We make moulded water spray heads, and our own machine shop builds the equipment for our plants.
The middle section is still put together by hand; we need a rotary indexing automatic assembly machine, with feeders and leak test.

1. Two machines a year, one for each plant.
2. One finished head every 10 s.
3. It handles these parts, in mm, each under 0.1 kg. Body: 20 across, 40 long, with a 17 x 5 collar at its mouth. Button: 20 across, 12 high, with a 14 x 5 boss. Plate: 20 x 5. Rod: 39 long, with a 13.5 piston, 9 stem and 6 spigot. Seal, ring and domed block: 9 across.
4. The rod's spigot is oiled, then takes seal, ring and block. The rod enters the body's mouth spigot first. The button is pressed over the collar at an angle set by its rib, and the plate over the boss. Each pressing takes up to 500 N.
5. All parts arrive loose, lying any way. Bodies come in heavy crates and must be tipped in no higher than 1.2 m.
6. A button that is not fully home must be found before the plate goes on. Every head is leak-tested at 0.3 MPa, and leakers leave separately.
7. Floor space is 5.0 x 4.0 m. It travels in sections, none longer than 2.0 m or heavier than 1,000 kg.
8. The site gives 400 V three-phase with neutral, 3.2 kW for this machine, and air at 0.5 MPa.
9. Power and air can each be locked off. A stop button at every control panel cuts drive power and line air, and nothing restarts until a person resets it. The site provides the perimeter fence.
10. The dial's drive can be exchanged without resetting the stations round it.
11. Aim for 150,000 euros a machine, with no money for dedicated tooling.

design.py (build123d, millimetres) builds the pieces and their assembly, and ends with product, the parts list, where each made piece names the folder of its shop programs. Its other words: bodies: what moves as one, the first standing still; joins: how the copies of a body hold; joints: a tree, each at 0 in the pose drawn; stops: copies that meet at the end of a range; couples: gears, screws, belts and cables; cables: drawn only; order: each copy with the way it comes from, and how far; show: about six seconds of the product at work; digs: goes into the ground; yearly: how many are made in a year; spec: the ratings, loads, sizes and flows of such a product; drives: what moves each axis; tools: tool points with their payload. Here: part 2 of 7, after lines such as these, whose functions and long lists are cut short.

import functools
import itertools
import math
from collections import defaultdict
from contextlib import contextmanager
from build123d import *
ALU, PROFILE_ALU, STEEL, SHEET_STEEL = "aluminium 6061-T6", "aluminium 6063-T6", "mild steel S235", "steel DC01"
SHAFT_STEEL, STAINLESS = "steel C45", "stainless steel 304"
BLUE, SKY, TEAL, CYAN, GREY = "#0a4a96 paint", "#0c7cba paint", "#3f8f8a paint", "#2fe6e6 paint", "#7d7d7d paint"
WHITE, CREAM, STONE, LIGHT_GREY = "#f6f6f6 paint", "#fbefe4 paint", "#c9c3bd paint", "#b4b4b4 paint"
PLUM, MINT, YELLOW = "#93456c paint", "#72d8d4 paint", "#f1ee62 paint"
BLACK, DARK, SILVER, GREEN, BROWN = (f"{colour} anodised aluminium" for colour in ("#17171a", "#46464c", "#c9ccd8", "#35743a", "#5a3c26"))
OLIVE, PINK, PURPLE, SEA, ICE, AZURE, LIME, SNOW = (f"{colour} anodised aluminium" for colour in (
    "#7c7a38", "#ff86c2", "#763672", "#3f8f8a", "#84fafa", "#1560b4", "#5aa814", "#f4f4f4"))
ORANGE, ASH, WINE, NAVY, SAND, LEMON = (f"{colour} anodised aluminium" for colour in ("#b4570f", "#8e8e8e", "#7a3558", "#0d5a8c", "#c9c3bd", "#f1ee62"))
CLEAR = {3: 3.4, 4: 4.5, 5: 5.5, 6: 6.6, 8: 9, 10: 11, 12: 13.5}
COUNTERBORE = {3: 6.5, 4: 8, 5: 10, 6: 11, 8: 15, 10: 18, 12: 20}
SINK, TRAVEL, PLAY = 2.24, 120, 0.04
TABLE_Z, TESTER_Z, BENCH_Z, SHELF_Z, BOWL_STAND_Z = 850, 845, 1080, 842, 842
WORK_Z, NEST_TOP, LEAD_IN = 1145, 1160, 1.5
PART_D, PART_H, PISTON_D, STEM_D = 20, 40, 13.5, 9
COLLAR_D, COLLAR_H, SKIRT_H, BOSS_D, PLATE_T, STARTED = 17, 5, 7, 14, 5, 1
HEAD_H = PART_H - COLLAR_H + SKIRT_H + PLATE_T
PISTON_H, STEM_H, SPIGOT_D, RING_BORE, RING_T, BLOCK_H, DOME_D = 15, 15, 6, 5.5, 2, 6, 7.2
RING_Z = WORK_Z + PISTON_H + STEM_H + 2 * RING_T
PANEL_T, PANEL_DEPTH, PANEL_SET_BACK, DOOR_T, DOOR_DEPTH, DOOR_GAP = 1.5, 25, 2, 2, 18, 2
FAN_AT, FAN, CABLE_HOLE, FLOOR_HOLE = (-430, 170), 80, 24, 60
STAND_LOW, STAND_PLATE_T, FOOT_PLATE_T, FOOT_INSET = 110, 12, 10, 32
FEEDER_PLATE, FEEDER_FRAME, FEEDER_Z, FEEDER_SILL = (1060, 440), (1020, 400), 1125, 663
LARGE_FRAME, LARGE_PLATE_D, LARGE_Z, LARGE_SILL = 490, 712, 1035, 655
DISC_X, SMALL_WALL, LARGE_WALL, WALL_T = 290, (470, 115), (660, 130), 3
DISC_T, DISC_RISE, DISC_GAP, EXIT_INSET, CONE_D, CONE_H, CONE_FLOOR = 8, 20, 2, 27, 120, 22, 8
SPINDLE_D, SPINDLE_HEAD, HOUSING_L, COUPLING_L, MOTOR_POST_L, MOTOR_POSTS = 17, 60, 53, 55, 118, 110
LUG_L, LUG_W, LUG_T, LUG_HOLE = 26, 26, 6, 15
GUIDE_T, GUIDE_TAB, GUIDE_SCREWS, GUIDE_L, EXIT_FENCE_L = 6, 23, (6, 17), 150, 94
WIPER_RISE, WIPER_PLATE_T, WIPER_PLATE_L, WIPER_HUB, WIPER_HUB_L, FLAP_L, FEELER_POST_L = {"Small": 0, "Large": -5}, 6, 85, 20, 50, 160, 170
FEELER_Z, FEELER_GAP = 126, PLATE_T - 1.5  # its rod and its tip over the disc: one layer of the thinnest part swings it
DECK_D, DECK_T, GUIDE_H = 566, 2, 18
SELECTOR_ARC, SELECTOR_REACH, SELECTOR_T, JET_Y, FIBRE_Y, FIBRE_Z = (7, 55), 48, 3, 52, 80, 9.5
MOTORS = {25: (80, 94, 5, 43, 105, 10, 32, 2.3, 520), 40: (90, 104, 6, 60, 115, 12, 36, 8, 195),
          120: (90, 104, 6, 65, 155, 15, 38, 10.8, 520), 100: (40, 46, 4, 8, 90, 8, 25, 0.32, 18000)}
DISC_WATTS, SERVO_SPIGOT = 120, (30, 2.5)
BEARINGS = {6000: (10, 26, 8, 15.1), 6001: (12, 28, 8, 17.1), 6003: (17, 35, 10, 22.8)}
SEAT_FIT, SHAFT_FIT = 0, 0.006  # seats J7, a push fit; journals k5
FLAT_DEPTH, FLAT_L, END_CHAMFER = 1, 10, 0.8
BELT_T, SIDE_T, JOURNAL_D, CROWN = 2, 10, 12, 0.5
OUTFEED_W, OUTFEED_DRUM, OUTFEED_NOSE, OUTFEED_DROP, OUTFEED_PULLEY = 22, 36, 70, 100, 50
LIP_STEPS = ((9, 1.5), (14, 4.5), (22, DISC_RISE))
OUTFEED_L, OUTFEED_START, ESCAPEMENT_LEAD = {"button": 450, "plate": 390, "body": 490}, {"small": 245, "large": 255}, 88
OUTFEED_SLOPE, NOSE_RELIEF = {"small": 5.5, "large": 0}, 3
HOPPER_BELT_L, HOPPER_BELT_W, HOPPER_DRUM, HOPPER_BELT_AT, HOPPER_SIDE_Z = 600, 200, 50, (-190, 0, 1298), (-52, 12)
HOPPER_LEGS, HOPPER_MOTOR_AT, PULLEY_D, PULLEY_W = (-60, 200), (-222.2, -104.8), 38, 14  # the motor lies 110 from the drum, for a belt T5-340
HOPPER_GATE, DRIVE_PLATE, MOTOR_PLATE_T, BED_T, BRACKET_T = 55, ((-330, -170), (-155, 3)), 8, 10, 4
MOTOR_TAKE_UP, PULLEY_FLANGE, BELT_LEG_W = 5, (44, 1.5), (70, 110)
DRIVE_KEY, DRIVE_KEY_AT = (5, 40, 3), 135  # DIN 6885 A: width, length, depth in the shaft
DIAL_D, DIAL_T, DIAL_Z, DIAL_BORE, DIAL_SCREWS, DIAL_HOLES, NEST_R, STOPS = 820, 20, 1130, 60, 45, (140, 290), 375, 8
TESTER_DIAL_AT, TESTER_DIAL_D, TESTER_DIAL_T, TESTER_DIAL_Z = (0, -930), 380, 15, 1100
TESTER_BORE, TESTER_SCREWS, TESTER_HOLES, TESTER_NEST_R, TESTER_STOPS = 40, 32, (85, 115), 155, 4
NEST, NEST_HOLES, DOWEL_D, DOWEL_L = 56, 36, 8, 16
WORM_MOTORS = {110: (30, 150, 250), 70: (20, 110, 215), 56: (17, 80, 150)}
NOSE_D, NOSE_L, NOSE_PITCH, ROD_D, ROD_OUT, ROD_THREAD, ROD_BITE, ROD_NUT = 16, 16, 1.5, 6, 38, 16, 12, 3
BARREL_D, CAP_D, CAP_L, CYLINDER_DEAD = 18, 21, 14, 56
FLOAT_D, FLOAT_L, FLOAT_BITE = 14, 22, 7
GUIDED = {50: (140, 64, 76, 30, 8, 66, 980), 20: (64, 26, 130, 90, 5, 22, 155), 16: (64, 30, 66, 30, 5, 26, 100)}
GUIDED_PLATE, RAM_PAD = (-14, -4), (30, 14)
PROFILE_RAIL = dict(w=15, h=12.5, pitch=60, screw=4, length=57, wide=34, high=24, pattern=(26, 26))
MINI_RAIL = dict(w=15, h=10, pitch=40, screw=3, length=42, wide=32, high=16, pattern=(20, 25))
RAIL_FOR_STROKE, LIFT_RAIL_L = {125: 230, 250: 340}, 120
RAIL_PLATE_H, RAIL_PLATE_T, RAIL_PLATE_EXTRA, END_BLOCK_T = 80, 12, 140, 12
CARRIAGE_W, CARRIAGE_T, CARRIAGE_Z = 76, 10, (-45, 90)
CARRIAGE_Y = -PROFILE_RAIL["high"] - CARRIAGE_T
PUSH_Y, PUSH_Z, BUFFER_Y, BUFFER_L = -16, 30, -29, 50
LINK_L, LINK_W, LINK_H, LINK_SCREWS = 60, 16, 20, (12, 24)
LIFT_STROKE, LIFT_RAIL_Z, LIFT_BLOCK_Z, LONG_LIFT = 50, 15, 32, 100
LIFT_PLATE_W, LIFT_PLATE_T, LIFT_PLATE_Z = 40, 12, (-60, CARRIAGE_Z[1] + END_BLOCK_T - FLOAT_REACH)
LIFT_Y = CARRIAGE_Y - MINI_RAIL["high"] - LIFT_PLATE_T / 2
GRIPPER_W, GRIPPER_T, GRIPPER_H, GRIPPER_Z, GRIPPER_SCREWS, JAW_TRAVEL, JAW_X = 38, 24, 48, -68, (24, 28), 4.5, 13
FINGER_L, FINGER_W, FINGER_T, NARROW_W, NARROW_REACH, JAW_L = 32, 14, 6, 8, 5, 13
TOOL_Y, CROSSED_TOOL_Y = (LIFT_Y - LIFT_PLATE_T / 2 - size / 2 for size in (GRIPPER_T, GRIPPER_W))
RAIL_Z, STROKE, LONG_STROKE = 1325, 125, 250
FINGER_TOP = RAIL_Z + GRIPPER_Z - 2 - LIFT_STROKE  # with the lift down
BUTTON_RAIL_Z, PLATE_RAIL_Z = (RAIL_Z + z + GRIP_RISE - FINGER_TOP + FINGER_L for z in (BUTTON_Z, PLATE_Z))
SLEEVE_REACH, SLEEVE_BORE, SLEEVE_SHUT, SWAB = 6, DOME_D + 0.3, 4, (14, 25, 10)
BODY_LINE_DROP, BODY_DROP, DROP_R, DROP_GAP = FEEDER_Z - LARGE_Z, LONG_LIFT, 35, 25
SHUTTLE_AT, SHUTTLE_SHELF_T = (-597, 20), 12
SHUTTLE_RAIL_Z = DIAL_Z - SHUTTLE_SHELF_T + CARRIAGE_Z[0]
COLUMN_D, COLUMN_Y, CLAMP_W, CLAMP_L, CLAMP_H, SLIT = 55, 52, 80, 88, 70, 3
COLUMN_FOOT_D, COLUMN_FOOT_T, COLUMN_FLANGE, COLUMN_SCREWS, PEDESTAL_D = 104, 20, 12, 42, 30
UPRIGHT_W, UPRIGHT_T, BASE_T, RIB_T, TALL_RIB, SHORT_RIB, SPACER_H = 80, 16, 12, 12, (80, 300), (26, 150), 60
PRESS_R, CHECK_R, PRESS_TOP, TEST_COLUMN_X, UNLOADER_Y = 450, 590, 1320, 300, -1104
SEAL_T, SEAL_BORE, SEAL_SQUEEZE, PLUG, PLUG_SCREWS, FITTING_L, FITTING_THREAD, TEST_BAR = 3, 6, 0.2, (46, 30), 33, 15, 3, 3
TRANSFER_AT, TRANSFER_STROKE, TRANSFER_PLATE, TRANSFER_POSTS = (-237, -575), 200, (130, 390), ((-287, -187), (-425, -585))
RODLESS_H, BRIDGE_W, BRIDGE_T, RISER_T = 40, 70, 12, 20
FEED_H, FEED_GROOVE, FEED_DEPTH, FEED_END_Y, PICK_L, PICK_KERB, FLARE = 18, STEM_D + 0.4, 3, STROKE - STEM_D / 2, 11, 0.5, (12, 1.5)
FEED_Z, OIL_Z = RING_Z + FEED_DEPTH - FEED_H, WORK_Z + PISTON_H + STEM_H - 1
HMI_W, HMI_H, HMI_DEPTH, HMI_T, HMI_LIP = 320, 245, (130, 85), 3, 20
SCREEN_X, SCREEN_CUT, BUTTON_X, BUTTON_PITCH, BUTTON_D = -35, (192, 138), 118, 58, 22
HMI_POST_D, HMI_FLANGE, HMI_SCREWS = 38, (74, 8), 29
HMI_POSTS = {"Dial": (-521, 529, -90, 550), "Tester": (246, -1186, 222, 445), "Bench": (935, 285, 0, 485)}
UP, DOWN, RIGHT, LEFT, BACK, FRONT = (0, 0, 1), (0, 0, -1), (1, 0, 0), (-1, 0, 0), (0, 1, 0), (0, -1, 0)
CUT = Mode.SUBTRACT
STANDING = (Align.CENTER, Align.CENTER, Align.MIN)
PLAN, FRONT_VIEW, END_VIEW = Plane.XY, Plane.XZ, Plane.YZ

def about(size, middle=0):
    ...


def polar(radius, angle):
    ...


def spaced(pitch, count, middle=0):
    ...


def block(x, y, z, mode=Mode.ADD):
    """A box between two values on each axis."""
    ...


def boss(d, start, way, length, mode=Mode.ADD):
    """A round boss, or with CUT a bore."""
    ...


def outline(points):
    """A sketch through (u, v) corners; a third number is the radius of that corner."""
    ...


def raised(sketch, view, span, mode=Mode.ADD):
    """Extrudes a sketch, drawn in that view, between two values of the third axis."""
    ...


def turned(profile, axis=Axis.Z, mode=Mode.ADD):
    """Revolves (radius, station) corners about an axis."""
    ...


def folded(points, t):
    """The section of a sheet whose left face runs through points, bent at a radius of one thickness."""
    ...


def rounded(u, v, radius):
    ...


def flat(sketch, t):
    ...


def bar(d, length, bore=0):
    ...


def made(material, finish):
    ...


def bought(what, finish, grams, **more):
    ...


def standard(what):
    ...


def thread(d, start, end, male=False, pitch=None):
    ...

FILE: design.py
@bought("filter fan 80 x 25, 230 V 12 W, with guard", "black plastic", 280)
def make_fan():
    with BuildPart() as fan:
        raised(outline(rounded(about(FAN), about(FAN), 4)), FRONT_VIEW, (0, 25))
        boss(FAN - 6, (0, 0, 0), BACK, 25, CUT)
        boss(34, (0, 0, 0), BACK, 25)
        for place in spaced(10, 7):
            block(about(2, place), (0, 3), about(FAN - 2))
    return fan.part


# ---------------------------------------------------------------- touch panels

HMI_SECTION = [(HMI_DEPTH[0] / 2, HMI_H - HMI_LIP), (HMI_DEPTH[0] / 2, HMI_H), (HMI_DEPTH[0] / 2 - HMI_DEPTH[1], HMI_H), (-HMI_DEPTH[0] / 2, 0),
               (HMI_DEPTH[0] / 2, 0), (HMI_DEPTH[0] / 2, HMI_LIP)]
HMI_FACE = Pos(0, -HMI_DEPTH[1] / 2, HMI_H / 2) * Rot(-math.degrees(math.atan2(HMI_DEPTH[0] - HMI_DEPTH[1], HMI_H)), 0, 0)


@made(SHEET_STEEL, LIGHT_GREY)
def make_panel_box():
    with BuildPart() as box:
        raised(folded(HMI_SECTION[::-1], HMI_T), END_VIEW, about(HMI_W - 2 * HMI_T))
        with BuildSketch(Plane(HMI_FACE * Plane.XZ.location)):
            with Locations((SCREEN_X, 0)):
                Rectangle(*SCREEN_CUT)
            with Locations(*[(BUTTON_X, z) for z in spaced(BUTTON_PITCH, 3)]):
                Circle(BUTTON_D / 2 + 0.2)
        extrude(amount=-HMI_T, mode=CUT)
        boss(CABLE_HOLE, (0, 0, 0), UP, HMI_T, CUT)
    return box.part


@made(SHEET_STEEL, LIGHT_GREY)
def make_panel_box_end():
    with BuildPart() as end:
        raised(outline([(*p, 2 * HMI_T) for p in HMI_SECTION[1:-1]]), END_VIEW, about(HMI_T))
    return end.part


@made(SHEET_STEEL, "#2a2a2a paint")
def make_panel_box_cover():
    with BuildPart() as cover:
        raised(outline(rounded(about(HMI_W - 10), (4, HMI_H - 4), 4)), FRONT_VIEW, (0, PANEL_T))
    return cover.part


@made(STEEL, LIGHT_GREY)
def make_post_flange():
    return bar(*HMI_FLANGE, CABLE_HOLE)


@made(STEEL, LIGHT_GREY)
def make_dial_panel_post():
    return bar(HMI_POST_D, HMI_POSTS["Dial"][3], HMI_POST_D - 5)


@made(STEEL, LIGHT_GREY)
def make_tester_panel_post():
    return bar(HMI_POST_D, HMI_POSTS["Tester"][3], HMI_POST_D - 5)


@made(STEEL, LIGHT_GREY)
def make_bench_panel_post():
    return bar(HMI_POST_D, HMI_POSTS["Bench"][3], HMI_POST_D - 5)


TOUCH_PANEL = "touch panel 7 inch, 24 V 8 W"


@bought(TOUCH_PANEL, "#5c5c6c plastic", 520)
def make_touch_panel():
    wide, high = SCREEN_CUT
    with BuildPart() as case:
        raised(outline(rounded(about(wide + 26), about(high + 22), 5)), FRONT_VIEW, (-7, 0))
        block(about(wide - 1), (0, 34), about(high - 1))
        block(about(156), (-7, -4), about(96), CUT)
        block(about(164), (-5.5, -4), about(104), CUT)
    return case.part


@bought(TOUCH_PANEL, "#55aaa8 plastic", 80)
def make_touch_screen():
    with BuildPart() as screen:
        block(about(164), (-5.5, -4), about(104))
    return screen.part


def panel_button(head):
    with BuildPart() as button:
        turned([(0, -45), (9, -45), (9, -14), (BUTTON_D / 2, -14), (BUTTON_D / 2, 0), (15, 0), (15, 8), (9, 8), (9, 14), (head / 2, 14), (head / 2, 20), (head / 2 - 4, 24), (0, 24)])
    return button.part


@bought("selector switch 22 mm, 24 V", "#6a6414 plastic", 45, threads=[thread(BUTTON_D, (0, 0, 0), (0, 0, -14), True, 1)])
def make_selector():
    return panel_button(22)


@bought("emergency stop button, two NC contacts, 22 mm, 24 V", "#c01414 plastic", 45, threads=[thread(BUTTON_D, (0, 0, 0), (0, 0, -14), True, 1)])
def make_stop_button():
    return panel_button(38)


@bought("start button, two NO contacts, 22 mm, 24 V", "#14702a plastic", 45, threads=[thread(BUTTON_D, (0, 0, 0), (0, 0, -14), True, 1)])
def make_start_button():
    return panel_button(24)


@bought("ring nut M22 x 1 for panel buttons", "black plastic", 3, threads=[thread(BUTTON_D, (0, 0, 0), (0, 0, 6), pitch=1)])
def make_button_nut():
    return bar(29, 6, BUTTON_D)


# ---------------------------------------------------------------- pneumatics and guides

def cylinder_body(stroke):
    """Along x, with the shoulder of its nose at 0; a speed controller on each cap."""
    back, bore = -stroke - CYLINDER_DEAD, ROD_D / 2 + PLAY
    with BuildPart() as body:
        turned([(0, back), (CAP_D / 2, back), (CAP_D / 2, back + CAP_L), (BARREL_D / 2, back + CAP_L), (BARREL_D / 2, -CAP_L), (CAP_D / 2, -CAP_L),
                (CAP_D / 2, 0), (NOSE_D / 2, 0), (NOSE_D / 2, NOSE_L), (bore, NOSE_L), (bore, -20), (8, -20), (8, -30 - stroke), (0, -30 - stroke)], Axis.X)
        for x in (-CAP_L / 2, back + CAP_L / 2):
            boss(8, (x, -9, 0), FRONT, 13)
    return body.part


def cylinder_rod(stroke):
    """Drawn in."""
    with BuildPart() as rod:
        turned([(0, -30 - stroke), (8 - PLAY, -30 - stroke), (8 - PLAY, -20 - stroke), (ROD_D / 2, -20 - stroke), (ROD_D / 2, ROD_OUT), (0, ROD_OUT)], Axis.X)
    return rod.part


def round_cylinder(stroke, moving=False):
    what = f"round air cylinder 16 x {stroke}, ISO 6432, with {'hand-vented pilot check ' * (stroke == LIFT_STROKE)}speed controllers and two reed switches"
    if moving:
        return bought(what, "chrome", 20 + stroke // 4, threads=[thread(ROD_D, (ROD_OUT, 0, 0), (ROD_OUT - ROD_THREAD, 0, 0), True)])
    return bought(what, SILVER, 70 + stroke // 4, threads=[thread(NOSE_D, (NOSE_L, 0, 0), (0, 0, 0), True, NOSE_PITCH)])


def rail_section(kind, play=0):
    half, high = kind["w"] / 2 + play, kind["h"] + play
    side = [(half, 0), (half, high - 5.5), (half - 1.5, high - 4), (half, high - 2.5), (half, high)]
    return outline(side + [(-u, v) for u, v in side[::-1]])


def guide_rail(kind, length):
    with BuildPart() as rail:
        raised(rail_section(kind), END_VIEW, about(length))
    return rail.part


def guide_block(kind):
    with BuildPart() as carriage:
        block(about(kind["length"]), about(kind["wide"]), (4, kind["high"]))
        raised(rail_section(kind, PLAY), END_VIEW, about(kind["length"]), CUT)
    return carriage.part


PROFILE_GUIDE, MINI_GUIDE = "linear guide EGH15CA", "miniature linear guide MGN15C"


@round_cylinder(25)
def make_cylinder_25():
    return cylinder_body(25)


@round_cylinder(25, moving=True)
def make_piston_rod_25():
    return cylinder_rod(25)


@round_cylinder(50)
def make_cylinder_50():
    return cylinder_body(50)


@round_cylinder(50, moving=True)
def make_piston_rod_50():
    return cylinder_rod(50)


@round_cylinder(100)
def make_cylinder_100():
    return cylinder_body(100)


@round_cylinder(100, moving=True)
def make_piston_rod_100():
    return cylinder_rod(100)


@round_cylinder(125)
def make_cylinder_125():
    return cylinder_body(125)


@round_cylinder(125, moving=True)
def make_piston_rod_125():
    return cylinder_rod(125)


@round_cylinder(140)
def make_cylinder_140():
    return cylinder_body(140)


@round_cylinder(140, moving=True)
def make_piston_rod_140():
    return cylinder_rod(140)


@round_cylinder(250)
def make_cylinder_250():
    return cylinder_body(250)


@round_cylinder(250, moving=True)
def make_piston_rod_250():
    return cylinder_rod(250)


@bought(PROFILE_GUIDE, "steel", 287)
def make_rail_230():
    return guide_rail(PROFILE_RAIL, 230)


@bought(PROFILE_GUIDE, "steel", 425)
def make_rail_340():
    return guide_rail(PROFILE_RAIL, 340)


@bought(PROFILE_GUIDE, "blackened steel", 150)
def make_rail_block():
    return guide_block(PROFILE_RAIL)


@bought(MINI_GUIDE, "steel", 126)
def make_lift_rail():
    return guide_rail(MINI_RAIL, LIFT_RAIL_L)


@bought(MINI_GUIDE, "blackened steel", 60)
def make_lift_block():
    return guide_block(MINI_RAIL)


@bought("stop element: threaded stop sleeve M8 x 1 x 50 with a shock absorber inside, 6 mm stroke, 1 J", "blackened steel", 14, threads=[thread(8, (0, 0, 0), (0, 0, -BUFFER_L), True, 1)])
def make_shock_absorber():
    """Its plunger is pushed in; the sleeve's end is the stop, so that the plunger never bottoms."""
    with BuildPart() as absorber:
        boss(8, (0, 0, 0), DOWN, BUFFER_L)
    return absorber.part


@bought("floating joint M6, 0.5 mm and 5 degrees of float", "blackened steel", 20,
        threads=[thread(ROD_D, (0, 0, 0), (FLOAT_BITE + 2, 0, 0)), thread(ROD_D, (FLOAT_L + ROD_BITE, 0, 0), (FLOAT_L, 0, 0), True)])
def make_floating_joint():
    with BuildPart() as coupler:
        turned([(0, FLOAT_BITE + 2), (ROD_D / 2, FLOAT_BITE + 2), (ROD_D / 2, 0), (FLOAT_D / 2, 0), (FLOAT_D / 2, FLOAT_L - 6), (5, FLOAT_L - 6), (5, FLOAT_L),
                (ROD_D / 2, FLOAT_L), (ROD_D / 2, FLOAT_L + ROD_BITE), (0, FLOAT_L + ROD_BITE)], Axis.X)
    return coupler.part


GRIPPER = "parallel gripper, an air cylinder of 12 bore to each jaw, with reed switch"


@bought(GRIPPER, DARK, 110)
def make_gripper():
    with BuildPart() as body:
        block(about(GRIPPER_W), about(GRIPPER_T), (0, GRIPPER_H))
        for side in (-1, 1):
            block((side * (JAW_X - 8 - JAW_TRAVEL), side * (JAW_X + 3)), about(14 + 2 * PLAY), (3 - PLAY, 9 + PLAY), CUT)
        block(about(GRIPPER_W), about(10 + 2 * PLAY), (0, 3), CUT)
    return body.part


@bought(GRIPPER, "steel", 10)
def make_gripper_jaw():
    with BuildPart() as jaw:
        block((JAW_X - 8, JAW_X + 3), about(14), (3, 9))
        block((JAW_X - 6, JAW_X), about(10), (-JAW_L, 3))
    return jaw.part


def guided_body(bore):
    """Its moving plate hangs under z = 0."""
    wide, thick, high, stroke = GUIDED[bore][:4]
    with BuildPart() as body:
        block(about(wide), about(thick), (0, high))
        chamfer(body.edges().filter_by(Axis.Z), thick / 12)
        for x in (*about(0.7 * wide), 0):
            boss(0.3 * thick + 2 * PLAY, (x, 0, 0), UP, high, CUT)
        boss(0.45 * thick + 2 * PLAY, (0, 0, high - 20 - stroke), UP, stroke + 10, CUT)
    return body.part


def guided_ram(bore):
    wide, thick, high = GUIDED[bore][:3]
    with BuildPart() as ram:
        block(about(wide - 4), about(thick - 8), GUIDED_PLATE)
        for x in (*about(0.7 * wide), 0):
            boss(0.3 * thick, (x, 0, GUIDED_PLATE[1]), UP, high)
        boss(0.45 * thick, (0, 0, high - 20), UP, 10)
    return ram.part


def ram_height(bore):
    """The middle of a guided cylinder whose pad ends at the height of the finished head."""
    return WORK_Z + HEAD_H + GUIDED[bore][3] + RAM_PAD[1] - GUIDED_PLATE[0] + GUIDED[bore][2] / 2


TEST_Z = ram_height(50) + SEAL_T * (1 - 2 * SEAL_SQUEEZE)  # at the end of its stroke both seals are squeezed


@bought("guided air cylinder 50 x 30, with hand-vented pilot check valves and two reed switches", "#9a9cab anodised aluminium", 1533)
def make_guided_cylinder_50():
    return guided_body(50)


@bought("guided air cylinder 50 x 30, with hand-vented pilot check valves and two reed switches", "steel", 766)
def make_guided_ram_50():
    return guided_ram(50)


@bought("guided air cylinder 20 x 90, with two reed switches", "#9a9cab anodised aluminium", 346)
def make_guided_cylinder_20():
    return guided_body(20)


@bought("guided air cylinder 20 x 90, with two reed switches", "steel", 173)
def make_guided_ram_20():
    return guided_ram(20)


GAUGE = "guided air cylinder 16 x 30, with hand-vented pilot check valves and an analogue position sensor"


@bought(GAUGE, "#9a9cab anodised aluminium", 270)
def make_guided_cylinder_16():
    return guided_body(16)


@bought(GAUGE, "steel", 140)
def make_guided_ram_16():
    return guided_ram(16)


RODLESS = "guided rodless air cylinder 16 x 200, with shock absorbers and two reed switches"
RODLESS_TABLE, RODLESS_RODS = 90, ((-26, 12), (0, 18), (26, 12))


@bought(RODLESS, SILVER, 900)
def make_rodless_cylinder():
    half = (TRANSFER_STROKE + RODLESS_TABLE) / 2
    with BuildPart() as body:
        for side in (-1, 1):
            block(about(80), (side * half, side * (half + 25)), (0, RODLESS_H - 4))
        for x, d in RODLESS_RODS:
            boss(d, (x, -half, RODLESS_H / 2), BACK, 2 * half)
    return body.part


@bought(RODLESS, DARK, 450)
def make_rodless_table():
    with BuildPart() as table:
        block(about(80), about(RODLESS_TABLE), (3, RODLESS_H))
        for x, d in RODLESS_RODS:
            boss(d + 2 * PLAY, (x, -RODLESS_TABLE / 2, RODLESS_H / 2), BACK, RODLESS_TABLE, CUT)
    return table.part


# ---------------------------------------------------------------- handlers

def rail_plate(stroke):
    with BuildPart() as plate:
        with BuildSketch(FRONT_VIEW):
            Rectangle(stroke + RAIL_PLATE_EXTRA, RAIL_PLATE_H)
        extrude(amount=-RAIL_PLATE_T)
    return plate.part


@made(ALU, BROWN)
def make_rail_plate_125():
    return rail_plate(125)


@made(ALU, PURPLE)
def make_rail_plate_250():
    return rail_plate(250)


@made(ALU, BLACK)
def make_cylinder_seat():
    top = PUSH_Z + NOSE_D
    with BuildPart() as seat:
        raised(outline([(RAIL_PLATE_T, -RAIL_PLATE_H / 2), (RAIL_PLATE_T, top), (BUFFER_Y - 9, top, 8), (BUFFER_Y - 9, -14, 4), (-4, -RAIL_PLATE_H / 2, 4)]),
               END_VIEW, (-END_BLOCK_T, 0))
    return seat.part


@made(ALU, OLIVE)
def make_stop_block():
    with BuildPart() as stop_block:
        raised(outline([(RAIL_PLATE_T, -28), (RAIL_PLATE_T, 28), (-6, 28, 4), (BUFFER_Y - 9, 14, 4), (BUFFER_Y - 9, -14, 4), (-6, -28, 4)]),
               END_VIEW, (0, END_BLOCK_T))
    return stop_block.part


@made(ALU, BLACK)
def make_carriage():
    low, high = CARRIAGE_Z
    side = [(CARRIAGE_W / 2, low, 4), (CARRIAGE_W / 2, 45, 4), (LIFT_PLATE_W / 2, high)]
    with BuildPart() as carriage:
        raised(outline(side + [(-u, *rest) for u, *rest in side[::-1]]), FRONT_VIEW, (CARRIAGE_Y, CARRIAGE_Y + CARRIAGE_T))
    return carriage.part


@made(ALU, AZURE)
def make_link_plate():
    with BuildPart() as link:
        block((0, LINK_L), about(LINK_W), about(LINK_H))
    return link.part


@made(ALU, ORANGE)
def make_lift_seat():
    front, back = LIFT_Y - NOSE_D, CARRIAGE_Y + CARRIAGE_T
    with BuildPart() as seat:
        raised(outline([(-LIFT_PLATE_W / 2, back), (-LIFT_PLATE_W / 2, front, 10), (LIFT_PLATE_W / 2, front, 10), (LIFT_PLATE_W / 2, back)]), PLAN, (0, END_BLOCK_T))
    return seat.part


def lift_plate(longer):
    with BuildPart() as plate:
        block(about(LIFT_PLATE_W), about(LIFT_PLATE_T, LIFT_Y), (LIFT_PLATE_Z[0] - longer, LIFT_PLATE_Z[1]))
    return plate.part


@made(ALU, DARK)
def make_lift_plate():
    return lift_plate(0)


@made(ALU, BLACK)
def make_long_lift_plate():
    return lift_plate(LONG_LIFT)


@made(SHAFT_STEEL, "blackened steel")
def make_finger():
    """A hollow down its inner face centres round work."""
    with BuildPart() as finger:
        with BuildSketch():
            with Locations((FINGER_T / 2, 0)):
                Rectangle(FINGER_T, FINGER_W)
            with Locations((-7, 0)):
                Circle(7.5, mode=CUT)
        extrude(amount=-FINGER_L)
    return finger.part


@made(SHAFT_STEEL, "blackened steel")
def make_narrow_finger():
    """For rods and small parts: it reaches in under the jaw, whose end keeps it upright."""
    with BuildPart() as finger:
        block((0, FINGER_T), about(NARROW_W), (-FINGER_L, 0))
        block((-NARROW_REACH, 0), about(NARROW_W), (-FINGER_L, 2 - JAW_L))
        boss(15, (-NARROW_REACH - 7, 0, 0), DOWN, FINGER_L, CUT)
    return finger.part


@made(SHAFT_STEEL, "blackened steel")
def make_ring_finger():
    """Two of them shut to a sleeve: its mouth grips a ring or the domed block's flange, and its shoulder pushes it down over the rod's spigot."""
    tip, shoulder, centre = RING_Z + PICK_KERB + 0.2 - FINGER_TOP, RING_Z + RING_T + 0.2 - FINGER_TOP, SLEEVE_SHUT - JAW_X
    with BuildPart() as finger:
        block((0, FINGER_T), about(NARROW_W), (tip, 0))
        block((-SLEEVE_REACH, 0), about(NARROW_W), (tip, 2 - JAW_L))
        boss(SLEEVE_BORE, (centre, 0, 0), DOWN, FINGER_L, CUT)
        boss(STEM_D, (centre, 0, shoulder), DOWN, FINGER_L, CUT)
    return finger.part


SWAB_Z = OIL_Z + 2 - FINGER_TOP - 2


@made(ALU, DARK)
def make_swab_holder():
    """It hangs on a lift plate in a gripper's place."""
    with BuildPart() as holder:
        block(about(GRIPPER_W), about(GRIPPER_T), (SWAB_Z + SWAB[1] - SWAB[2], GRIPPER_H - 10))
    return holder.part


@bought("felt sleeve 14 x 5.5 x 25", "#e8e0c8 plastic", 1, material="felt")
def make_oil_swab():
    """It dips into the oil cup, and then wipes down over the rod's spigot."""
    return bar(*SWAB[:2], RING_BORE)


@made(ALU, ASH)
def make_column_clamp():
    """Around the column's axis; the rail plate lies on its -y face."""
    front, back = RAIL_PLATE_T - COLUMN_Y, RAIL_PLATE_T - COLUMN_Y + CLAMP_L
    with BuildPart() as clamp:
        block(about(CLAMP_W), (front, back), about(CLAMP_H))
        chamfer(clamp.edges().filter_by(Axis.Z), 3)
        Cylinder(COLUMN_D / 2, CLAMP_H, mode=CUT)
        block(about(SLIT), (0, back), about(CLAMP_H), CUT)
    return clamp.part


@made(STEEL, "nickel")
def make_column_foot():
    with BuildPart() as foot:
        turned([(0, 0), (COLUMN_FOOT_D / 2, 0), (COLUMN_FOOT_D / 2, COLUMN_FLANGE - 1), (COLUMN_FOOT_D / 2 - 1, COLUMN_FLANGE),
                (COLUMN_D / 2 + 4, COLUMN_FLANGE), (COLUMN_D / 2 + 4, COLUMN_FOOT_T - 1), (COLUMN_D / 2 + 3, COLUMN_FOOT_T), (0, COLUMN_FOOT_T)])
    return foot.part


def column(rail_z, table_z=TABLE_Z):
    return bar(COLUMN_D, rail_z + RAIL_PLATE_H / 2 - table_z - COLUMN_FOOT_T)


@made(SHAFT_STEEL, SKY)
def make_column():
    return column(BUTTON_RAIL_Z)


@made(SHAFT_STEEL, SKY)
def make_tall_column():
    return column(PLATE_RAIL_Z + LONG_LIFT)


@made(SHAFT_STEEL, SKY)
def make_low_column():
    return column(RAIL_Z - BODY_LINE_DROP)


@made(SHAFT_STEEL, SKY)
def make_shuttle_column():
    return column(SHUTTLE_RAIL_Z)


@made(SHAFT_STEEL, GREY)
def make_tester_column():
    return column(TEST_Z, TESTER_Z)


@made(ALU, BLACK)
def make_shuttle_carriage():
    with BuildPart() as carriage:
        block(about(CARRIAGE_W), (CARRIAGE_Y, CARRIAGE_Y + CARRIAGE_T), (CARRIAGE_Z[0], -CARRIAGE_Z[0]))
    return carriage.part


SHUTTLE_NEST = (-SHUTTLE_AT[1] - STROKE / 2, SHUTTLE_AT[0] + COLUMN_Y + NEST_R + STROKE)


@made(ALU, OLIVE)
def make_shuttle_shelf():
    return flat(outline(rounded((SHUTTLE_NEST[0] - NEST / 2, CARRIAGE_W / 2), about(NEST, SHUTTLE_NEST[1]), 4)), SHUTTLE_SHELF_T)

def upright(height):
    """Its front is y = 0; it stands on its base."""
    with BuildPart() as plate:
        block(about(UPRIGHT_W), (0, UPRIGHT_T), (BASE_T, height))
    return plate.part


def rib(size):
    reach, high = size
    with BuildPart() as gusset:
        raised(outline([(0, 0), (reach, 0), (reach, 25, 20), (14, high), (0, high)]), END_VIEW, about(RIB_T))
    return gusset.part


def upright_base(size):
    return flat(outline(rounded(about(UPRIGHT_W), (-2, UPRIGHT_T + size[0] + 2), 3)), BASE_T)


@made(ALU, GREEN)
def make_press_upright():
    return upright(PRESS_TOP - TABLE_Z)


@made(ALU, SEA)
def make_tester_upright():
    return upright(RAIL_Z + RAIL_PLATE_H / 2 - TESTER_Z)


@made(ALU, GREEN)
def make_bench_upright():
    return upright(RAIL_Z + RAIL_PLATE_H / 2 - BENCH_Z)


@made(ALU, ASH)
def make_tall_rib():
    return rib(TALL_RIB)


@made(ALU, "#7a7ae6 anodised aluminium")
def make_tall_base():
    return upright_base(TALL_RIB)


@made(ALU, ASH)
def make_short_rib():
    return rib(SHORT_RIB)


@made(ALU, "#7a7ae6 anodised aluminium")
def make_short_base():
    return upright_base(SHORT_RIB)


def spacer(length):
    """Stands forward from an upright or a clamp."""
    with BuildPart() as piece:
        block(about(UPRIGHT_W), (-length, 0), about(SPACER_H))
    return piece.part


SPACERS = {"Press": PRESS_R - NEST_R - GUIDED[50][1] / 2, "Check": CHECK_R - NEST_R - GUIDED[16][1] / 2,
           "Test": TEST_COLUMN_X + RAIL_PLATE_T - COLUMN_Y - TESTER_NEST_R - GUIDED[50][1] / 2,
           "Unloader": TESTER_DIAL_AT[1] + TOOL_Y - RAIL_PLATE_T - UNLOADER_Y}


@made(ALU, ORANGE)
def make_press_spacer():
    return spacer(SPACERS["Press"])


@made(ALU, BLACK)
def make_check_spacer():
    return spacer(SPACERS["Check"])


@made(ALU, DARK)
def make_test_spacer():
    return spacer(SPACERS["Test"])


@made(ALU, SEA)
def make_unloader_spacer():
    return spacer(SPACERS["Unloader"])


# ---------------------------------------------------------------- motors and bearings

def motor_case(watts):
    """Its face is z = 0, and its shaft points up."""
    face, _, _, gearhead, length, shaft = MOTORS[watts][:6]
    with BuildPart() as case:
        raised(outline(rounded(about(face), about(face), face / 16)), PLAN, (-gearhead, 0))
        end, rim = -gearhead - length, face / 2 - 1.5
        turned([(0, -gearhead), (rim, -gearhead), (rim, end + 16), (rim - 1, end + 16), (rim - 1, end + 14), (rim, end + 14), (rim, end + 6),
                (0.55 * rim, end + 6), (0.55 * rim, end), (0, end)])
        if watts == 100:
            boss(SERVO_SPIGOT[0], (0, 0, 0), UP, SERVO_SPIGOT[1])
        boss(shaft + 2 * PLAY, (0, 0, -20), UP, 20 + SERVO_SPIGOT[1], CUT)
        boss(shaft + 8, (0, 0, -12 + PLAY), DOWN, 8, CUT)
    return case.part


def motor_shaft(watts):
    """With a flat toward +x."""
    shaft, length = MOTORS[watts][5:7]
    with BuildPart() as output:
        boss(shaft, (0, 0, -12), UP, length + 12)
        boss(shaft + 7, (0, 0, -12), DOWN, 8 - 2 * PLAY)
        block((shaft / 2 - 1, shaft), about(shaft), (8, length), CUT)
    return output.part


@bought("AC gear motor 230 V 25 W, 15:1", "#c4c6dc paint", 2370)
def make_motor_25():
    return motor_case(25)


@bought("AC gear motor 230 V 25 W, 15:1", "steel", 30)
def make_motor_shaft_25():
    return motor_shaft(25)


@bought("AC gear motor 230 V 40 W, 40:1, with tacho", "#c4c6dc paint", 3650)
def make_motor_40():
    return motor_case(40)


@bought("AC gear motor 230 V 40 W, 40:1, with tacho", "steel", 50)
def make_motor_shaft_40():
    return motor_shaft(40)


@bought("AC gear motor 230 V 120 W, 15:1, with tacho", "#c4c6dc paint", 4920)
def make_motor_120():
    return motor_case(120)


@bought("AC gear motor 230 V 120 W, 15:1, with tacho", "steel", 80)
def make_motor_shaft_120():
    return motor_shaft(120)


@bought("AC servo motor 230 V 100 W with encoder", "#c4c6dc paint", 480)
def make_motor_100():
    return motor_case(100)


@bought("AC servo motor 230 V 100 W with encoder", "steel", 20)
def make_motor_shaft_100():
    return motor_shaft(100)


def worm_case(size):
    """Its flange is z = 0, its hollow shaft lies on z, and the motor points along x."""
    k, (bore, motor_d, motor_l) = size / 70, WORM_MOTORS[size]
    worm, start, rim = Axis((0, 32 * k, 57 * k), RIGHT), 75 * k, motor_d / 2
    with BuildPart() as case:
        raised(outline(rounded(about(112 * k), about(100 * k), 6)), PLAN, (0, 20 * k))
        raised(outline(rounded(about(80 * k), (-40 * k, 62 * k), 10 * k)), PLAN, (20 * k, 92 * k))
        boss(62 * k, (0, 0, 92 * k), UP, 3 * k)
        boss(50 * k, (40 * k, 32 * k, 57 * k), RIGHT, 22 * k)
        block((62 * k, start + 40 * k), about(motor_d - 14, 32 * k), about(motor_d - 14, 57 * k))
        turned([(0, start), (rim - 8, start), (rim - 8, start + 40 * k), (rim - 3, start + 40 * k), (rim - 3, start + 0.8 * motor_l), (rim, start + 0.8 * motor_l),
                (rim, start + motor_l - 8), (rim - 8, start + motor_l), (0, start + motor_l)], worm)
        boss(bore + 14 + 2 * PLAY, (0, 0, 0), UP, 95 * k, CUT)
        boss(64 * k, (0, 0, 47 * k - PLAY), UP, 20 * k + 2 * PLAY, CUT)
    return case.part


def worm_wheel(size):
    k, bore = size / 70, WORM_MOTORS[size][0]
    with BuildPart() as wheel:
        boss(bore + 14, (0, 0, 1), UP, 95 * k + 11)
        boss(62 * k, (0, 0, 47 * k), UP, 20 * k)
        boss(bore, (0, 0, 0), UP, 95 * k + 12, CUT)
        if size in INDEXERS:
            block((-bore / 2 - 3.2, 0), about(bore / 4), (0, 95 * k + 12), CUT)
        else:
            block((-bore / 2 - 2.3, 0), about(DRIVE_KEY[0]), (0, 95 * k + 12), CUT)
    return wheel.part


@bought("worm gear motor 400 V 750 W, 20:1, with brake", "#6c6e7c paint", 17100)
def make_worm_motor_110():
    return worm_case(110)


@bought("worm gear motor 400 V 750 W, 20:1, with brake", "blackened steel", 1900)
def make_worm_wheel_110():
    return worm_wheel(110)


@bought("worm gear motor 400 V 180 W, 20:1, with brake", "#22386c paint", 6750)
def make_worm_motor_70():
    return worm_case(70)


@bought("worm gear motor 400 V 180 W, 20:1, with brake", "blackened steel", 750)
def make_worm_wheel_70():
    return worm_wheel(70)


@bought("right-angle worm gear motor 230 V 60 W, 50:1", "#8a8c9c paint", 3870)
def make_worm_motor_56():
    return worm_case(56)


@bought("right-angle worm gear motor 230 V 60 W, 50:1", "blackened steel", 430)
def make_worm_wheel_56():
    return worm_wheel(56)


def bearing_ring(number, outer):
    bore, outside, width, between = BEARINGS[number]
    return bar(outside, width, between + 0.1) if outer else bar(between, width, bore)


@standard("BEARING 6000")
def make_bearing_6000():
    return bearing_ring(6000, True)


@standard("BEARING 6000")
def make_inner_ring_6000():
    return bearing_ring(6000, False)


@standard("BEARING 6001")
def make_bearing_6001():
    return bearing_ring(6001, True)


@standard("BEARING 6001")
def make_inner_ring_6001():
    return bearing_ring(6001, False)


@standard("BEARING 6003")
def make_bearing_6003():
    return bearing_ring(6003, True)


@standard("BEARING 6003")
def make_inner_ring_6003():
    return bearing_ring(6003, False)


@standard(f"ISO2338 {DOWEL_D}x{DOWEL_L}")
def make_dowel():
    return bar(DOWEL_D, DOWEL_L)


def shaft_blank(d, length):
    """Ground for its bearings, with a lead-in at each end."""
    radius = (d + SHAFT_FIT) / 2
    turned([(0, 0), (radius - END_CHAMFER, 0), (radius, END_CHAMFER), (radius, length - END_CHAMFER), (radius - END_CHAMFER, length), (0, length)])


def screw_flat(d, span):
    """A flat toward +x, for a set screw."""
    block((d / 2 - FLAT_DEPTH, d), about(d), span, CUT)


def bearing_seat(number, start, way, wall, depth=None):
    """A seat from one face, with a shoulder that touches the outer ring only."""
    _, outside, width, _ = BEARINGS[number]
    boss(outside - SEAT_FIT, start, way, depth or width, CUT)
    boss(outside - 5, start, way, wall, CUT)


# ---------------------------------------------------------------- centrifugal feeders

@made(ALU, SNOW)
def make_feeder_plate():
    with BuildPart() as plate:
        raised(outline(rounded(about(FEEDER_PLATE[0]), about(FEEDER_PLATE[1]), 4)), PLAN, (-STAND_PLATE_T, 0))
        boss(30, (DISC_X, 0, 0), DOWN, STAND_PLATE_T, CUT)
    return plate.part


@made(ALU, SNOW)
def make_large_feeder_plate():
    with BuildPart() as plate:
        boss(LARGE_PLATE_D, (0, 0, 0), DOWN, STAND_PLATE_T)
        boss(30, (0, 0, 0), DOWN, STAND_PLATE_T, CUT)
    return plate.part


@made(ALU, SILVER)
def make_bearing_housing():
    """Hangs from z = 0, with a 6003 bearing in each end."""
    seat, width = (BEARINGS[6003][1] - SEAT_FIT) / 2, BEARINGS[6003][2]
    with BuildPart() as housing:
        turned([(seat + 0.5, 0), (44.5, 0), (45, -0.5), (45, -10), (25, -10), (25, 1 - HOUSING_L), (24, -HOUSING_L), (seat + 0.5, -HOUSING_L), (seat, 0.5 - HOUSING_L),
                (seat, width - HOUSING_L), (seat - 2.5, width - HOUSING_L), (seat - 2.5, -width), (seat, -width), (seat, -0.5)])
    return housing.part


SPINDLE_TOP, SPINDLE_END = DISC_RISE - DISC_T, -STAND_PLATE_T - HOUSING_L - 25
SPINDLE_FLAT = about(FLAT_L, SPINDLE_END + 11)


@made(SHAFT_STEEL, "blackened steel")
def make_spindle():
    journal = (SPINDLE_D + SHAFT_FIT) / 2
    with BuildPart() as spindle:
        turned([(0, SPINDLE_END), (journal - 1, SPINDLE_END), (journal, SPINDLE_END + 1), (journal, -STAND_PLATE_T), (11, -STAND_PLATE_T), (11, 2),
                (SPINDLE_HEAD / 2, 2), (SPINDLE_HEAD / 2, SPINDLE_TOP - 0.5), (SPINDLE_HEAD / 2 - 0.5, SPINDLE_TOP), (0, SPINDLE_TOP)])
        screw_flat(SPINDLE_D, SPINDLE_FLAT)
    return spindle.part


@made(SHAFT_STEEL, "blackened steel")
def make_coupling():
    """Bears on the lower bearing's inner ring, and takes the motor's shaft from below."""
    small = MOTORS[DISC_WATTS][5] / 2 + 0.015
    with BuildPart() as sleeve:
        turned([(SPINDLE_D / 2 + 0.5, 0), (11, 0), (11, -2), (17, -2), (17, 1 - COUPLING_L), (16, -COUPLING_L), (small, -COUPLING_L), (small, -27),
                (SPINDLE_D / 2 + 0.015, -27), (SPINDLE_D / 2 + 0.015, -0.5)])
    return sleeve.part


@made(SHAFT_STEEL, "nickel")
def make_motor_post():
    return bar(16, MOTOR_POST_L)


@made(ALU, SILVER)
def make_motor_plate():
    return flat(outline(rounded(about(MOTOR_POSTS + 24), about(MOTOR_POSTS + 24), 8)), MOTOR_PLATE_T + 2)


def disc_diameter(size):
    return size[0] - 2 * WALL_T - 2 * DISC_GAP


def feeder_wall(name, size):
    """With a gap at the tangent where the parts leave toward -y."""
    radius, high = size[0] / 2, size[1]
    first, last = (-math.degrees(math.acos((radius - EXIT_INSET + x) / r)) for x, r in ((-26, radius), (14, radius - WALL_T)))
    with BuildPart() as wall:
        with BuildSketch():
            Circle(radius)
            Circle(radius - WALL_T, mode=CUT)
        extrude(amount=high)
        raised(outline([(0, 0), polar(2 * radius, first), polar(2 * radius, last)]), PLAN, (0, DISC_RISE + PART_D + 5), CUT)
        notch = math.degrees(math.asin((MOTORS[25][0] / 2 - 1) / radius))
        raised(outline([(0, 0), polar(2 * radius, -notch), polar(2 * radius, notch)]), PLAN, (high + WIPER_RISE[name] - MOTORS[25][0] / 2, high), CUT)
    return wall.part


def exit_floor(size, start):
    """Bridges from the disc's rim to the outfeed belt."""
    line, clear = size[0] / 2 - EXIT_INSET, disc_diameter(size) / 2 + 1
    tip = -math.sqrt(clear ** 2 - (line + 9) ** 2)
    with BuildPart() as floor:
        for near, thick in LIP_STEPS:
            block(about(OUTFEED_W + 2, line), (near - start, tip), (DISC_RISE - thick, DISC_RISE))
        boss(2 * clear, (0, 0, 0), UP, DISC_RISE, CUT)
    return floor.part


@made(ALU, ICE)
def make_small_disc():
    return bar(disc_diameter(SMALL_WALL), DISC_T)


@made(STAINLESS, PLUM)
def make_small_wall():
    return feeder_wall("Small", SMALL_WALL)


@made(ALU, WINE)
def make_small_exit():
    return exit_floor(SMALL_WALL, OUTFEED_START["small"])


@made(ALU, ICE)
def make_large_disc():
    """The bodies lie in a sunken lane round its deck."""
    with BuildPart() as disc:
        Cylinder(disc_diameter(LARGE_WALL) / 2, DISC_T, align=STANDING)
        boss(DECK_D, (0, 0, DISC_T), UP, DECK_T)
    return disc.part


@made(STAINLESS, TEAL)
def make_large_wall():
    return feeder_wall("Large", LARGE_WALL)


@made(ALU, WINE)
def make_large_exit():
    return exit_floor(LARGE_WALL, OUTFEED_START["large"])


def selector_blade(size):
    """Welded inside the wall: parts that lie right pass under it, and its edge leads the others back inside the exit guide."""
    inside, (last, first) = size[0] / 2 - WALL_T, SELECTOR_ARC
    with BuildPart() as blade:
        with BuildSketch():
            with BuildLine():
                back = CenterArc((0, 0), inside, last, first - last)
                edge = RadiusArc(polar(inside - 2, first), polar(size[0] / 2 - SELECTOR_REACH, last), inside)
                Line(back @ 1, edge @ 0)
                Line(edge @ 1, back @ 0)
            make_face()
        extrude(amount=SELECTOR_T)
    return blade.part


@made(STAINLESS, PLUM)
def make_small_selector():
    return selector_blade(SMALL_WALL)


@made(STAINLESS, TEAL)
def make_large_selector():
    return selector_blade(LARGE_WALL)


@bought("reflective fibre sensor M5, 24 V", "black plastic", 6, threads=[thread(5, (0, 0, 0), (0, 0, -WALL_T), True)])
def make_fibre_sensor():
    with BuildPart() as sensor:
        turned([(0, -WALL_T), (2.5, -WALL_T), (2.5, 0), (4, 0), (4, FITTING_L), (0, FITTING_L)])
    return sensor.part


def exit_rail(length):
    """Carries on from the nose of the belt's side, at y = 0, and runs just over the disc."""
    low, high = DISC_RISE + 1, DISC_RISE + GUIDE_H
    with BuildPart() as rail:
        raised(outline([(1, 1, 2), (GUIDE_TAB, 1, 2), (GUIDE_TAB, low, 2), (length, low, 2), (length, high, 6), (1, high, 3)]), END_VIEW, about(GUIDE_T))
    return rail.part


@made(STAINLESS, "stainless steel")
def make_exit_guide():
    """Peels the outer row of parts off the disc."""
    return exit_rail(GUIDE_L)


@made(STAINLESS, "stainless steel")
def make_exit_fence():
    return exit_rail(EXIT_FENCE_L)


@made(ALU, SNOW)
def make_disc_cone():
    with BuildPart() as cone:
        turned([(CLEAR[8] / 2, 0), (CONE_D / 2, 0), (CONE_D / 2, 3), (11, CONE_H), (COUNTERBORE[8] / 2, CONE_H), (COUNTERBORE[8] / 2, CONE_FLOOR), (CLEAR[8] / 2, CONE_FLOOR)])
    return cone.part


@made(STAINLESS, "#1c6ed0 paint")
def make_wall_lug():
    with BuildPart() as lug:
        raised(outline([(-2, -LUG_W / 2), (LUG_L, -LUG_W / 2, 4), (LUG_L, LUG_W / 2, 4), (-2, LUG_W / 2)]), PLAN, (0, LUG_T))
        boss(LARGE_WALL[0], (-LARGE_WALL[0] / 2, 0, 0), UP, LUG_T, CUT)
    return lug.part


@made(STAINLESS, TEAL)
def make_wiper_plate():
    """Welded to the wall below z = 0, the wiper's axis."""
    half = MOTORS[25][0] / 2 + 1
    with BuildPart() as plate:
        raised(outline(rounded(about(2 * half), (-WIPER_PLATE_L, half), 4)), END_VIEW, (0, WIPER_PLATE_T))
    return plate.part


@made(ALU, LEMON)
def make_wiper_hub():
    with BuildPart() as hub:
        block(about(WIPER_HUB), about(WIPER_HUB), (0, WIPER_HUB_L))
    return hub.part


@made("rubber NBR", "#4c4a78 rubber")  # nitrile rubber sheet
def make_wiper_flap():
    with BuildPart() as flap:
        raised(outline(rounded(about(FLAP_L), (-24, 12), 4)), FRONT_VIEW, (0, 3))
    return flap.part


def cross_clamp(post, rod):
    """For an upright post, and a rod along x beside it."""
    apart = (post + rod) / 2 + 2
    with BuildPart() as clamp:
        block(about(post + 12), (-post / 2 - 7, apart + rod / 2 + 7), about(rod + 14))
        chamfer(clamp.edges().filter_by(Axis.Z), 2)
        boss(post + PLAY, (0, 0, -rod - 7), UP, 2 * rod + 14, CUT)
        boss(rod + PLAY, (-post - 6, apart, 0), RIGHT, 2 * post + 12, CUT)
    return clamp.part


@bought("cross clamp for rods of 12 and 10", DARK, 35)
def make_feeler_clamp():
    return cross_clamp(12, 10)


@bought("cross clamp for rods of 25 and 16", DARK, 110)
def make_camera_clamp():
    return cross_clamp(25, 16)


@made(SHAFT_STEEL, "nickel")
def make_feeler_post():
    return bar(12, FEELER_POST_L)


@made(SHAFT_STEEL, "#8c8cd8 paint")
def make_feeler_rod():
    return bar(10, 135)


@bought("pendulum level feeler with slot sensor, 24 V", "#3c2c1c plastic", 70)
def make_level_feeler():
    with BuildPart() as feeler:
        block((-12, 22), about(24), (-12, 22))
        block((14, 20), about(14), (FEELER_GAP - FEELER_Z, -12))
        boss(10 + PLAY, (-12, 0, 0), RIGHT, 22, CUT)
    return feeler.part


@bought("moulded spray head body, the workpiece", "#e8e8e0 plastic", 9, prop=True, material="ABS")
def make_workpiece():
    """Mouth down; ring and seal shut the narrow land in its neck."""
    mouth, land = PISTON_D / 2 + 0.25, PISTON_H + STEM_H
    with BuildPart() as body:
        turned([(mouth, 0), (COLLAR_D / 2, 0), (COLLAR_D / 2, COLLAR_H), (PART_D / 2, COLLAR_H), (PART_D / 2, PART_H - 4), (7.5, PART_H - 4), (7.5, PART_H),
                (STEM_D / 2 + 0.05, PART_H), (STEM_D / 2 + 0.05, land), (5, land - 2), (5, PISTON_H), (mouth, PISTON_H)])
    return body.part


@bought("moulded spray head button, a workpiece", "#e8e8e0 plastic", 2, prop=True, material="ABS")
def make_work_button():
    top = SKIRT_H + PLATE_T
    with BuildPart() as button:
        turned([(COLLAR_D / 2 + 0.5, 0), (PART_D / 2, 0), (PART_D / 2, SKIRT_H), (BOSS_D / 2, SKIRT_H), (BOSS_D / 2, SKIRT_H + STARTED), (BOSS_D / 2 - 0.7, top), (1.5, top),
                (1.5, COLLAR_H), (COLLAR_D / 2, COLLAR_H), (COLLAR_D / 2, STARTED)])
    return button.part


@bought("moulded spray head plate, a workpiece", "#e8e8e0 plastic", 1, prop=True, material="ABS")
def make_work_plate():
    return bar(PART_D, PLATE_T, BOSS_D)


@bought("moulded spray head piston rod, a workpiece", "#e8e8e0 plastic", 3, prop=True, material="ABS")
def make_work_rod():
    shoulder = PISTON_H + STEM_H
    with BuildPart() as rod:
        turned([(0, 0), (PISTON_D / 2, 0), (PISTON_D / 2, PISTON_H), (STEM_D / 2, PISTON_H), (STEM_D / 2, shoulder), (SPIGOT_D / 2, shoulder),
                (SPIGOT_D / 2, shoulder + 3 * RING_T), (1.5, PART_H - 1), (0, PART_H - 1)])
    return rod.part


# ---------------------------------------------------------------- belts

def loop_round(wheels, out):
    """The taut outline that stands out from wheels (u, v, radius), which are listed anticlockwise."""
    normals = []
    for (u, v, r), (p, q, s) in zip(wheels, wheels[1:] + wheels[:1]):
        normals.append(math.degrees(math.atan2(q - v, p - u) - math.acos((r - s) / math.hypot(p - u, q - v))))
    with BuildSketch(mode=Mode.PRIVATE) as sketch:
        with BuildLine():
            arcs = [CenterArc((u, v), r + out, normals[k - 1], (normals[k] - normals[k - 1]) % 360) for k, (u, v, r) in enumerate(wheels)]
            for before, after in zip(arcs, arcs[1:] + arcs[:1]):
                Line(before @ 1, after @ 0)
        make_face()
    return sketch.sketch


def band(wheels, width):
    """At its fitted length; an elastic belt is bought 3% shorter, and a timing belt's teeth are left out"""
    raised(loop_round(wheels, BELT_T), FRONT_VIEW, about(width))
    raised(loop_round(wheels, 0), FRONT_VIEW, about(width), CUT)


def drum_axis(d):
    return -BELT_T - d / 2


def outfeed_side(length):
    """Its inner face is y = 0; the noses at both ends flank the dead plates."""
    tip, heel, low = length / 2 + OUTFEED_NOSE - NOSE_RELIEF, length / 2 + 22, drum_axis(OUTFEED_DRUM) - 22
    half = [(heel, low, 8), (heel, NOSE_RELIEF - DISC_RISE, 5), (tip, 7 - DISC_RISE, 3), (tip, 20, 3)]
    with BuildPart() as side:
        raised(outline(half + [(-u, *rest) for u, *rest in half[::-1]]), FRONT_VIEW, (0, SIDE_T))
        for x in about(length):
            bearing_seat(6001, (x, 0, drum_axis(OUTFEED_DRUM)), BACK, SIDE_T)
    return side.part


def belt_bed(length, width):
    with BuildPart() as bed:
        block(about(length), about(width + 2), (-BELT_T - BED_T, -BELT_T))
    return bed.part


def outfeed_belt(length):
    drums = [(x, drum_axis(OUTFEED_DRUM), OUTFEED_DRUM / 2) for x in about(length)]
    with BuildPart() as belt:
        band([drums[0], (0, -OUTFEED_DROP, OUTFEED_PULLEY / 2), drums[1]], OUTFEED_W - 1)
    return belt.part


@made(ALU, SNOW)
def make_button_belt_side():
    return outfeed_side(OUTFEED_L["button"])


@made(ALU, SILVER)
def make_button_belt_bed():
    return belt_bed(OUTFEED_L["button"] - OUTFEED_DRUM - 10, OUTFEED_W)


@bought("endless elastic polyurethane belt 21 x 2, button line", "#1c2c24 rubber", 35, material="TPU")
def make_button_belt():
    return outfeed_belt(OUTFEED_L["button"])


@made(ALU, SNOW)
def make_plate_belt_side():
    return outfeed_side(OUTFEED_L["plate"])


@made(ALU, SILVER)
def make_plate_belt_bed():
    return belt_bed(OUTFEED_L["plate"] - OUTFEED_DRUM - 10, OUTFEED_W)


@bought("endless elastic polyurethane belt 21 x 2, plate line", "#1c2c24 rubber", 35, material="TPU")
def make_plate_belt():
    return outfeed_belt(OUTFEED_L["plate"])


@made(ALU, SNOW)
def make_body_belt_side():
    return outfeed_side(OUTFEED_L["body"])


@made(ALU, SILVER)
def make_body_belt_bed():
    return belt_bed(OUTFEED_L["body"] - OUTFEED_DRUM - 10, OUTFEED_W)


@bought("endless elastic polyurethane belt 21 x 2, body line", "#1c2c24 rubber", 35, material="TPU")
def make_body_belt():
    return outfeed_belt(OUTFEED_L["body"])


@made(SHAFT_STEEL, "nickel")
def make_outfeed_drum():
    face, end, journal = OUTFEED_W / 2, OUTFEED_W / 2 + 1 + BEARINGS[6001][2], (JOURNAL_D + SHAFT_FIT) / 2
    half = [(OUTFEED_DRUM / 2, face / 2), ((OUTFEED_DRUM - CROWN) / 2, face), (8, face), (8, face + 1), (journal, face + 1), (journal, end - 0.5), (journal - 0.5, end), (0, end)]
    with BuildPart() as drum:
        turned([(r, -y) for r, y in half[::-1]] + half, Axis.Y)
    return drum.part


@made(ALU, SILVER)
def make_outfeed_pulley():
    bore = MOTORS[40][5] / 2 + 0.015
    with BuildPart() as pulley:
        turned([(bore, 0), (12.5, 0), (13, 0.5), (13, 10), (OUTFEED_PULLEY / 2, 10), (OUTFEED_PULLEY / 2, 9.5 + OUTFEED_W), (OUTFEED_PULLEY / 2 - 0.5, 10 + OUTFEED_W), (bore, 10 + OUTFEED_W)])
    return pulley.part


@made(ALU, ASH)
def make_outfeed_motor_plate():
    with BuildPart() as plate:
        raised(outline(rounded(about(96), (-OUTFEED_DROP - 46, -14), 5)), FRONT_VIEW, (-MOTOR_PLATE_T, 0))
    return plate.part


@made(ALU, WINE)
def make_hopper_belt_side():
    with BuildPart() as side:
        raised(outline(rounded(about(HOPPER_BELT_L + 50), HOPPER_SIDE_Z, 6)), FRONT_VIEW, (0, SIDE_T))
        for x in about(HOPPER_BELT_L):
            bearing_seat(6001, (x, 0, drum_axis(HOPPER_DRUM)), BACK, SIDE_T)
    return side.part


@made(ALU, SILVER)
def make_hopper_belt_bed():
    return belt_bed(HOPPER_BELT_L - HOPPER_DRUM - 20, HOPPER_BELT_W)


@bought("endless elastic polyurethane belt 196 x 2", "#80f880 rubber", 650, material="TPU")
def make_hopper_belt():
    with BuildPart() as belt:
        band([(x, drum_axis(HOPPER_DRUM), HOPPER_DRUM / 2) for x in about(HOPPER_BELT_L)], HOPPER_BELT_W - 4)
    return belt.part


def crowned_drum(d, width):
    """Its tapered ends keep the belt in the middle."""
    with BuildPart() as drum:
        turned([(0, 0), (d / 2 - CROWN, 0), (d / 2, width / 4), (d / 2, 3 * width / 4), (d / 2 - CROWN, width), (0, width)])
    return drum.part


@made(ALU, SILVER)
def make_hopper_drum():
    return crowned_drum(HOPPER_DRUM, HOPPER_BELT_W)


STUB_IN, STUBS = 25, {"Hopper stub": (JOURNAL_D, 10), "Hopper drive stub": (JOURNAL_D, 45), "Elevator stub": (SPINDLE_D, 56), "Elevator drive stub": (SPINDLE_D, 145)}


def drum_stub(name):
    with BuildPart() as stub:
        shaft_blank(STUBS[name][0], STUB_IN + STUBS[name][1])
    return stub.part


@made(SHAFT_STEEL, "steel")
def make_hopper_stub():
    return drum_stub("Hopper stub")


PULLEY_FLAT = about(FLAT_L - 2, STUB_IN + 1 + SIDE_T + MOTOR_PLATE_T + 2 + PULLEY_W + 4)


@made(SHAFT_STEEL, "steel")
def make_hopper_drive_stub():
    with BuildPart() as stub:
        add(drum_stub("Hopper drive stub"))
        screw_flat(JOURNAL_D, PULLEY_FLAT)
    return stub.part


@made(SHAFT_STEEL, "steel")
def make_elevator_stub():
    return drum_stub("Elevator stub")


def key_shape(mode=Mode.ADD):
    """The key where it lies in the drive stub, toward -x."""
    wide, length, deep = DRIVE_KEY
    with BuildSketch(mode=Mode.PRIVATE) as sketch:
        with Locations((0, DRIVE_KEY_AT)):
            SlotOverall(length, wide, rotation=90)
    raised(sketch.sketch, END_VIEW, (deep - wide - SPINDLE_D / 2, deep - SPINDLE_D / 2), mode)


@made(SHAFT_STEEL, "steel")
def make_elevator_drive_stub():
    with BuildPart() as stub:
        add(drum_stub("Elevator drive stub"))
        key_shape(CUT)
    return stub.part


@bought("parallel key DIN 6885 A 5 x 5 x 40", "steel", 8)
def make_drive_key():
    with BuildPart() as key:
        key_shape()
    return key.part


@made(STEEL, "#0c3c7c paint")
def make_belt_leg():
    """Stands on z = 0 against the face y = 0, and flares out toward the belt."""
    high, (foot, head) = HOPPER_BELT_AT[2] - FEEDER_Z - 16, BELT_LEG_W
    side = [(foot / 2, high / 3), (head / 2, high - 45, 6), (head / 2, high, 4)]
    with BuildPart() as leg:
        raised(folded([(48, 0), (0, 0), (0, high / 3)], BRACKET_T), END_VIEW, about(foot))
        raised(outline(side + [(-u, *rest) for u, *rest in side[::-1]]), FRONT_VIEW, (0, BRACKET_T))
    return leg.part
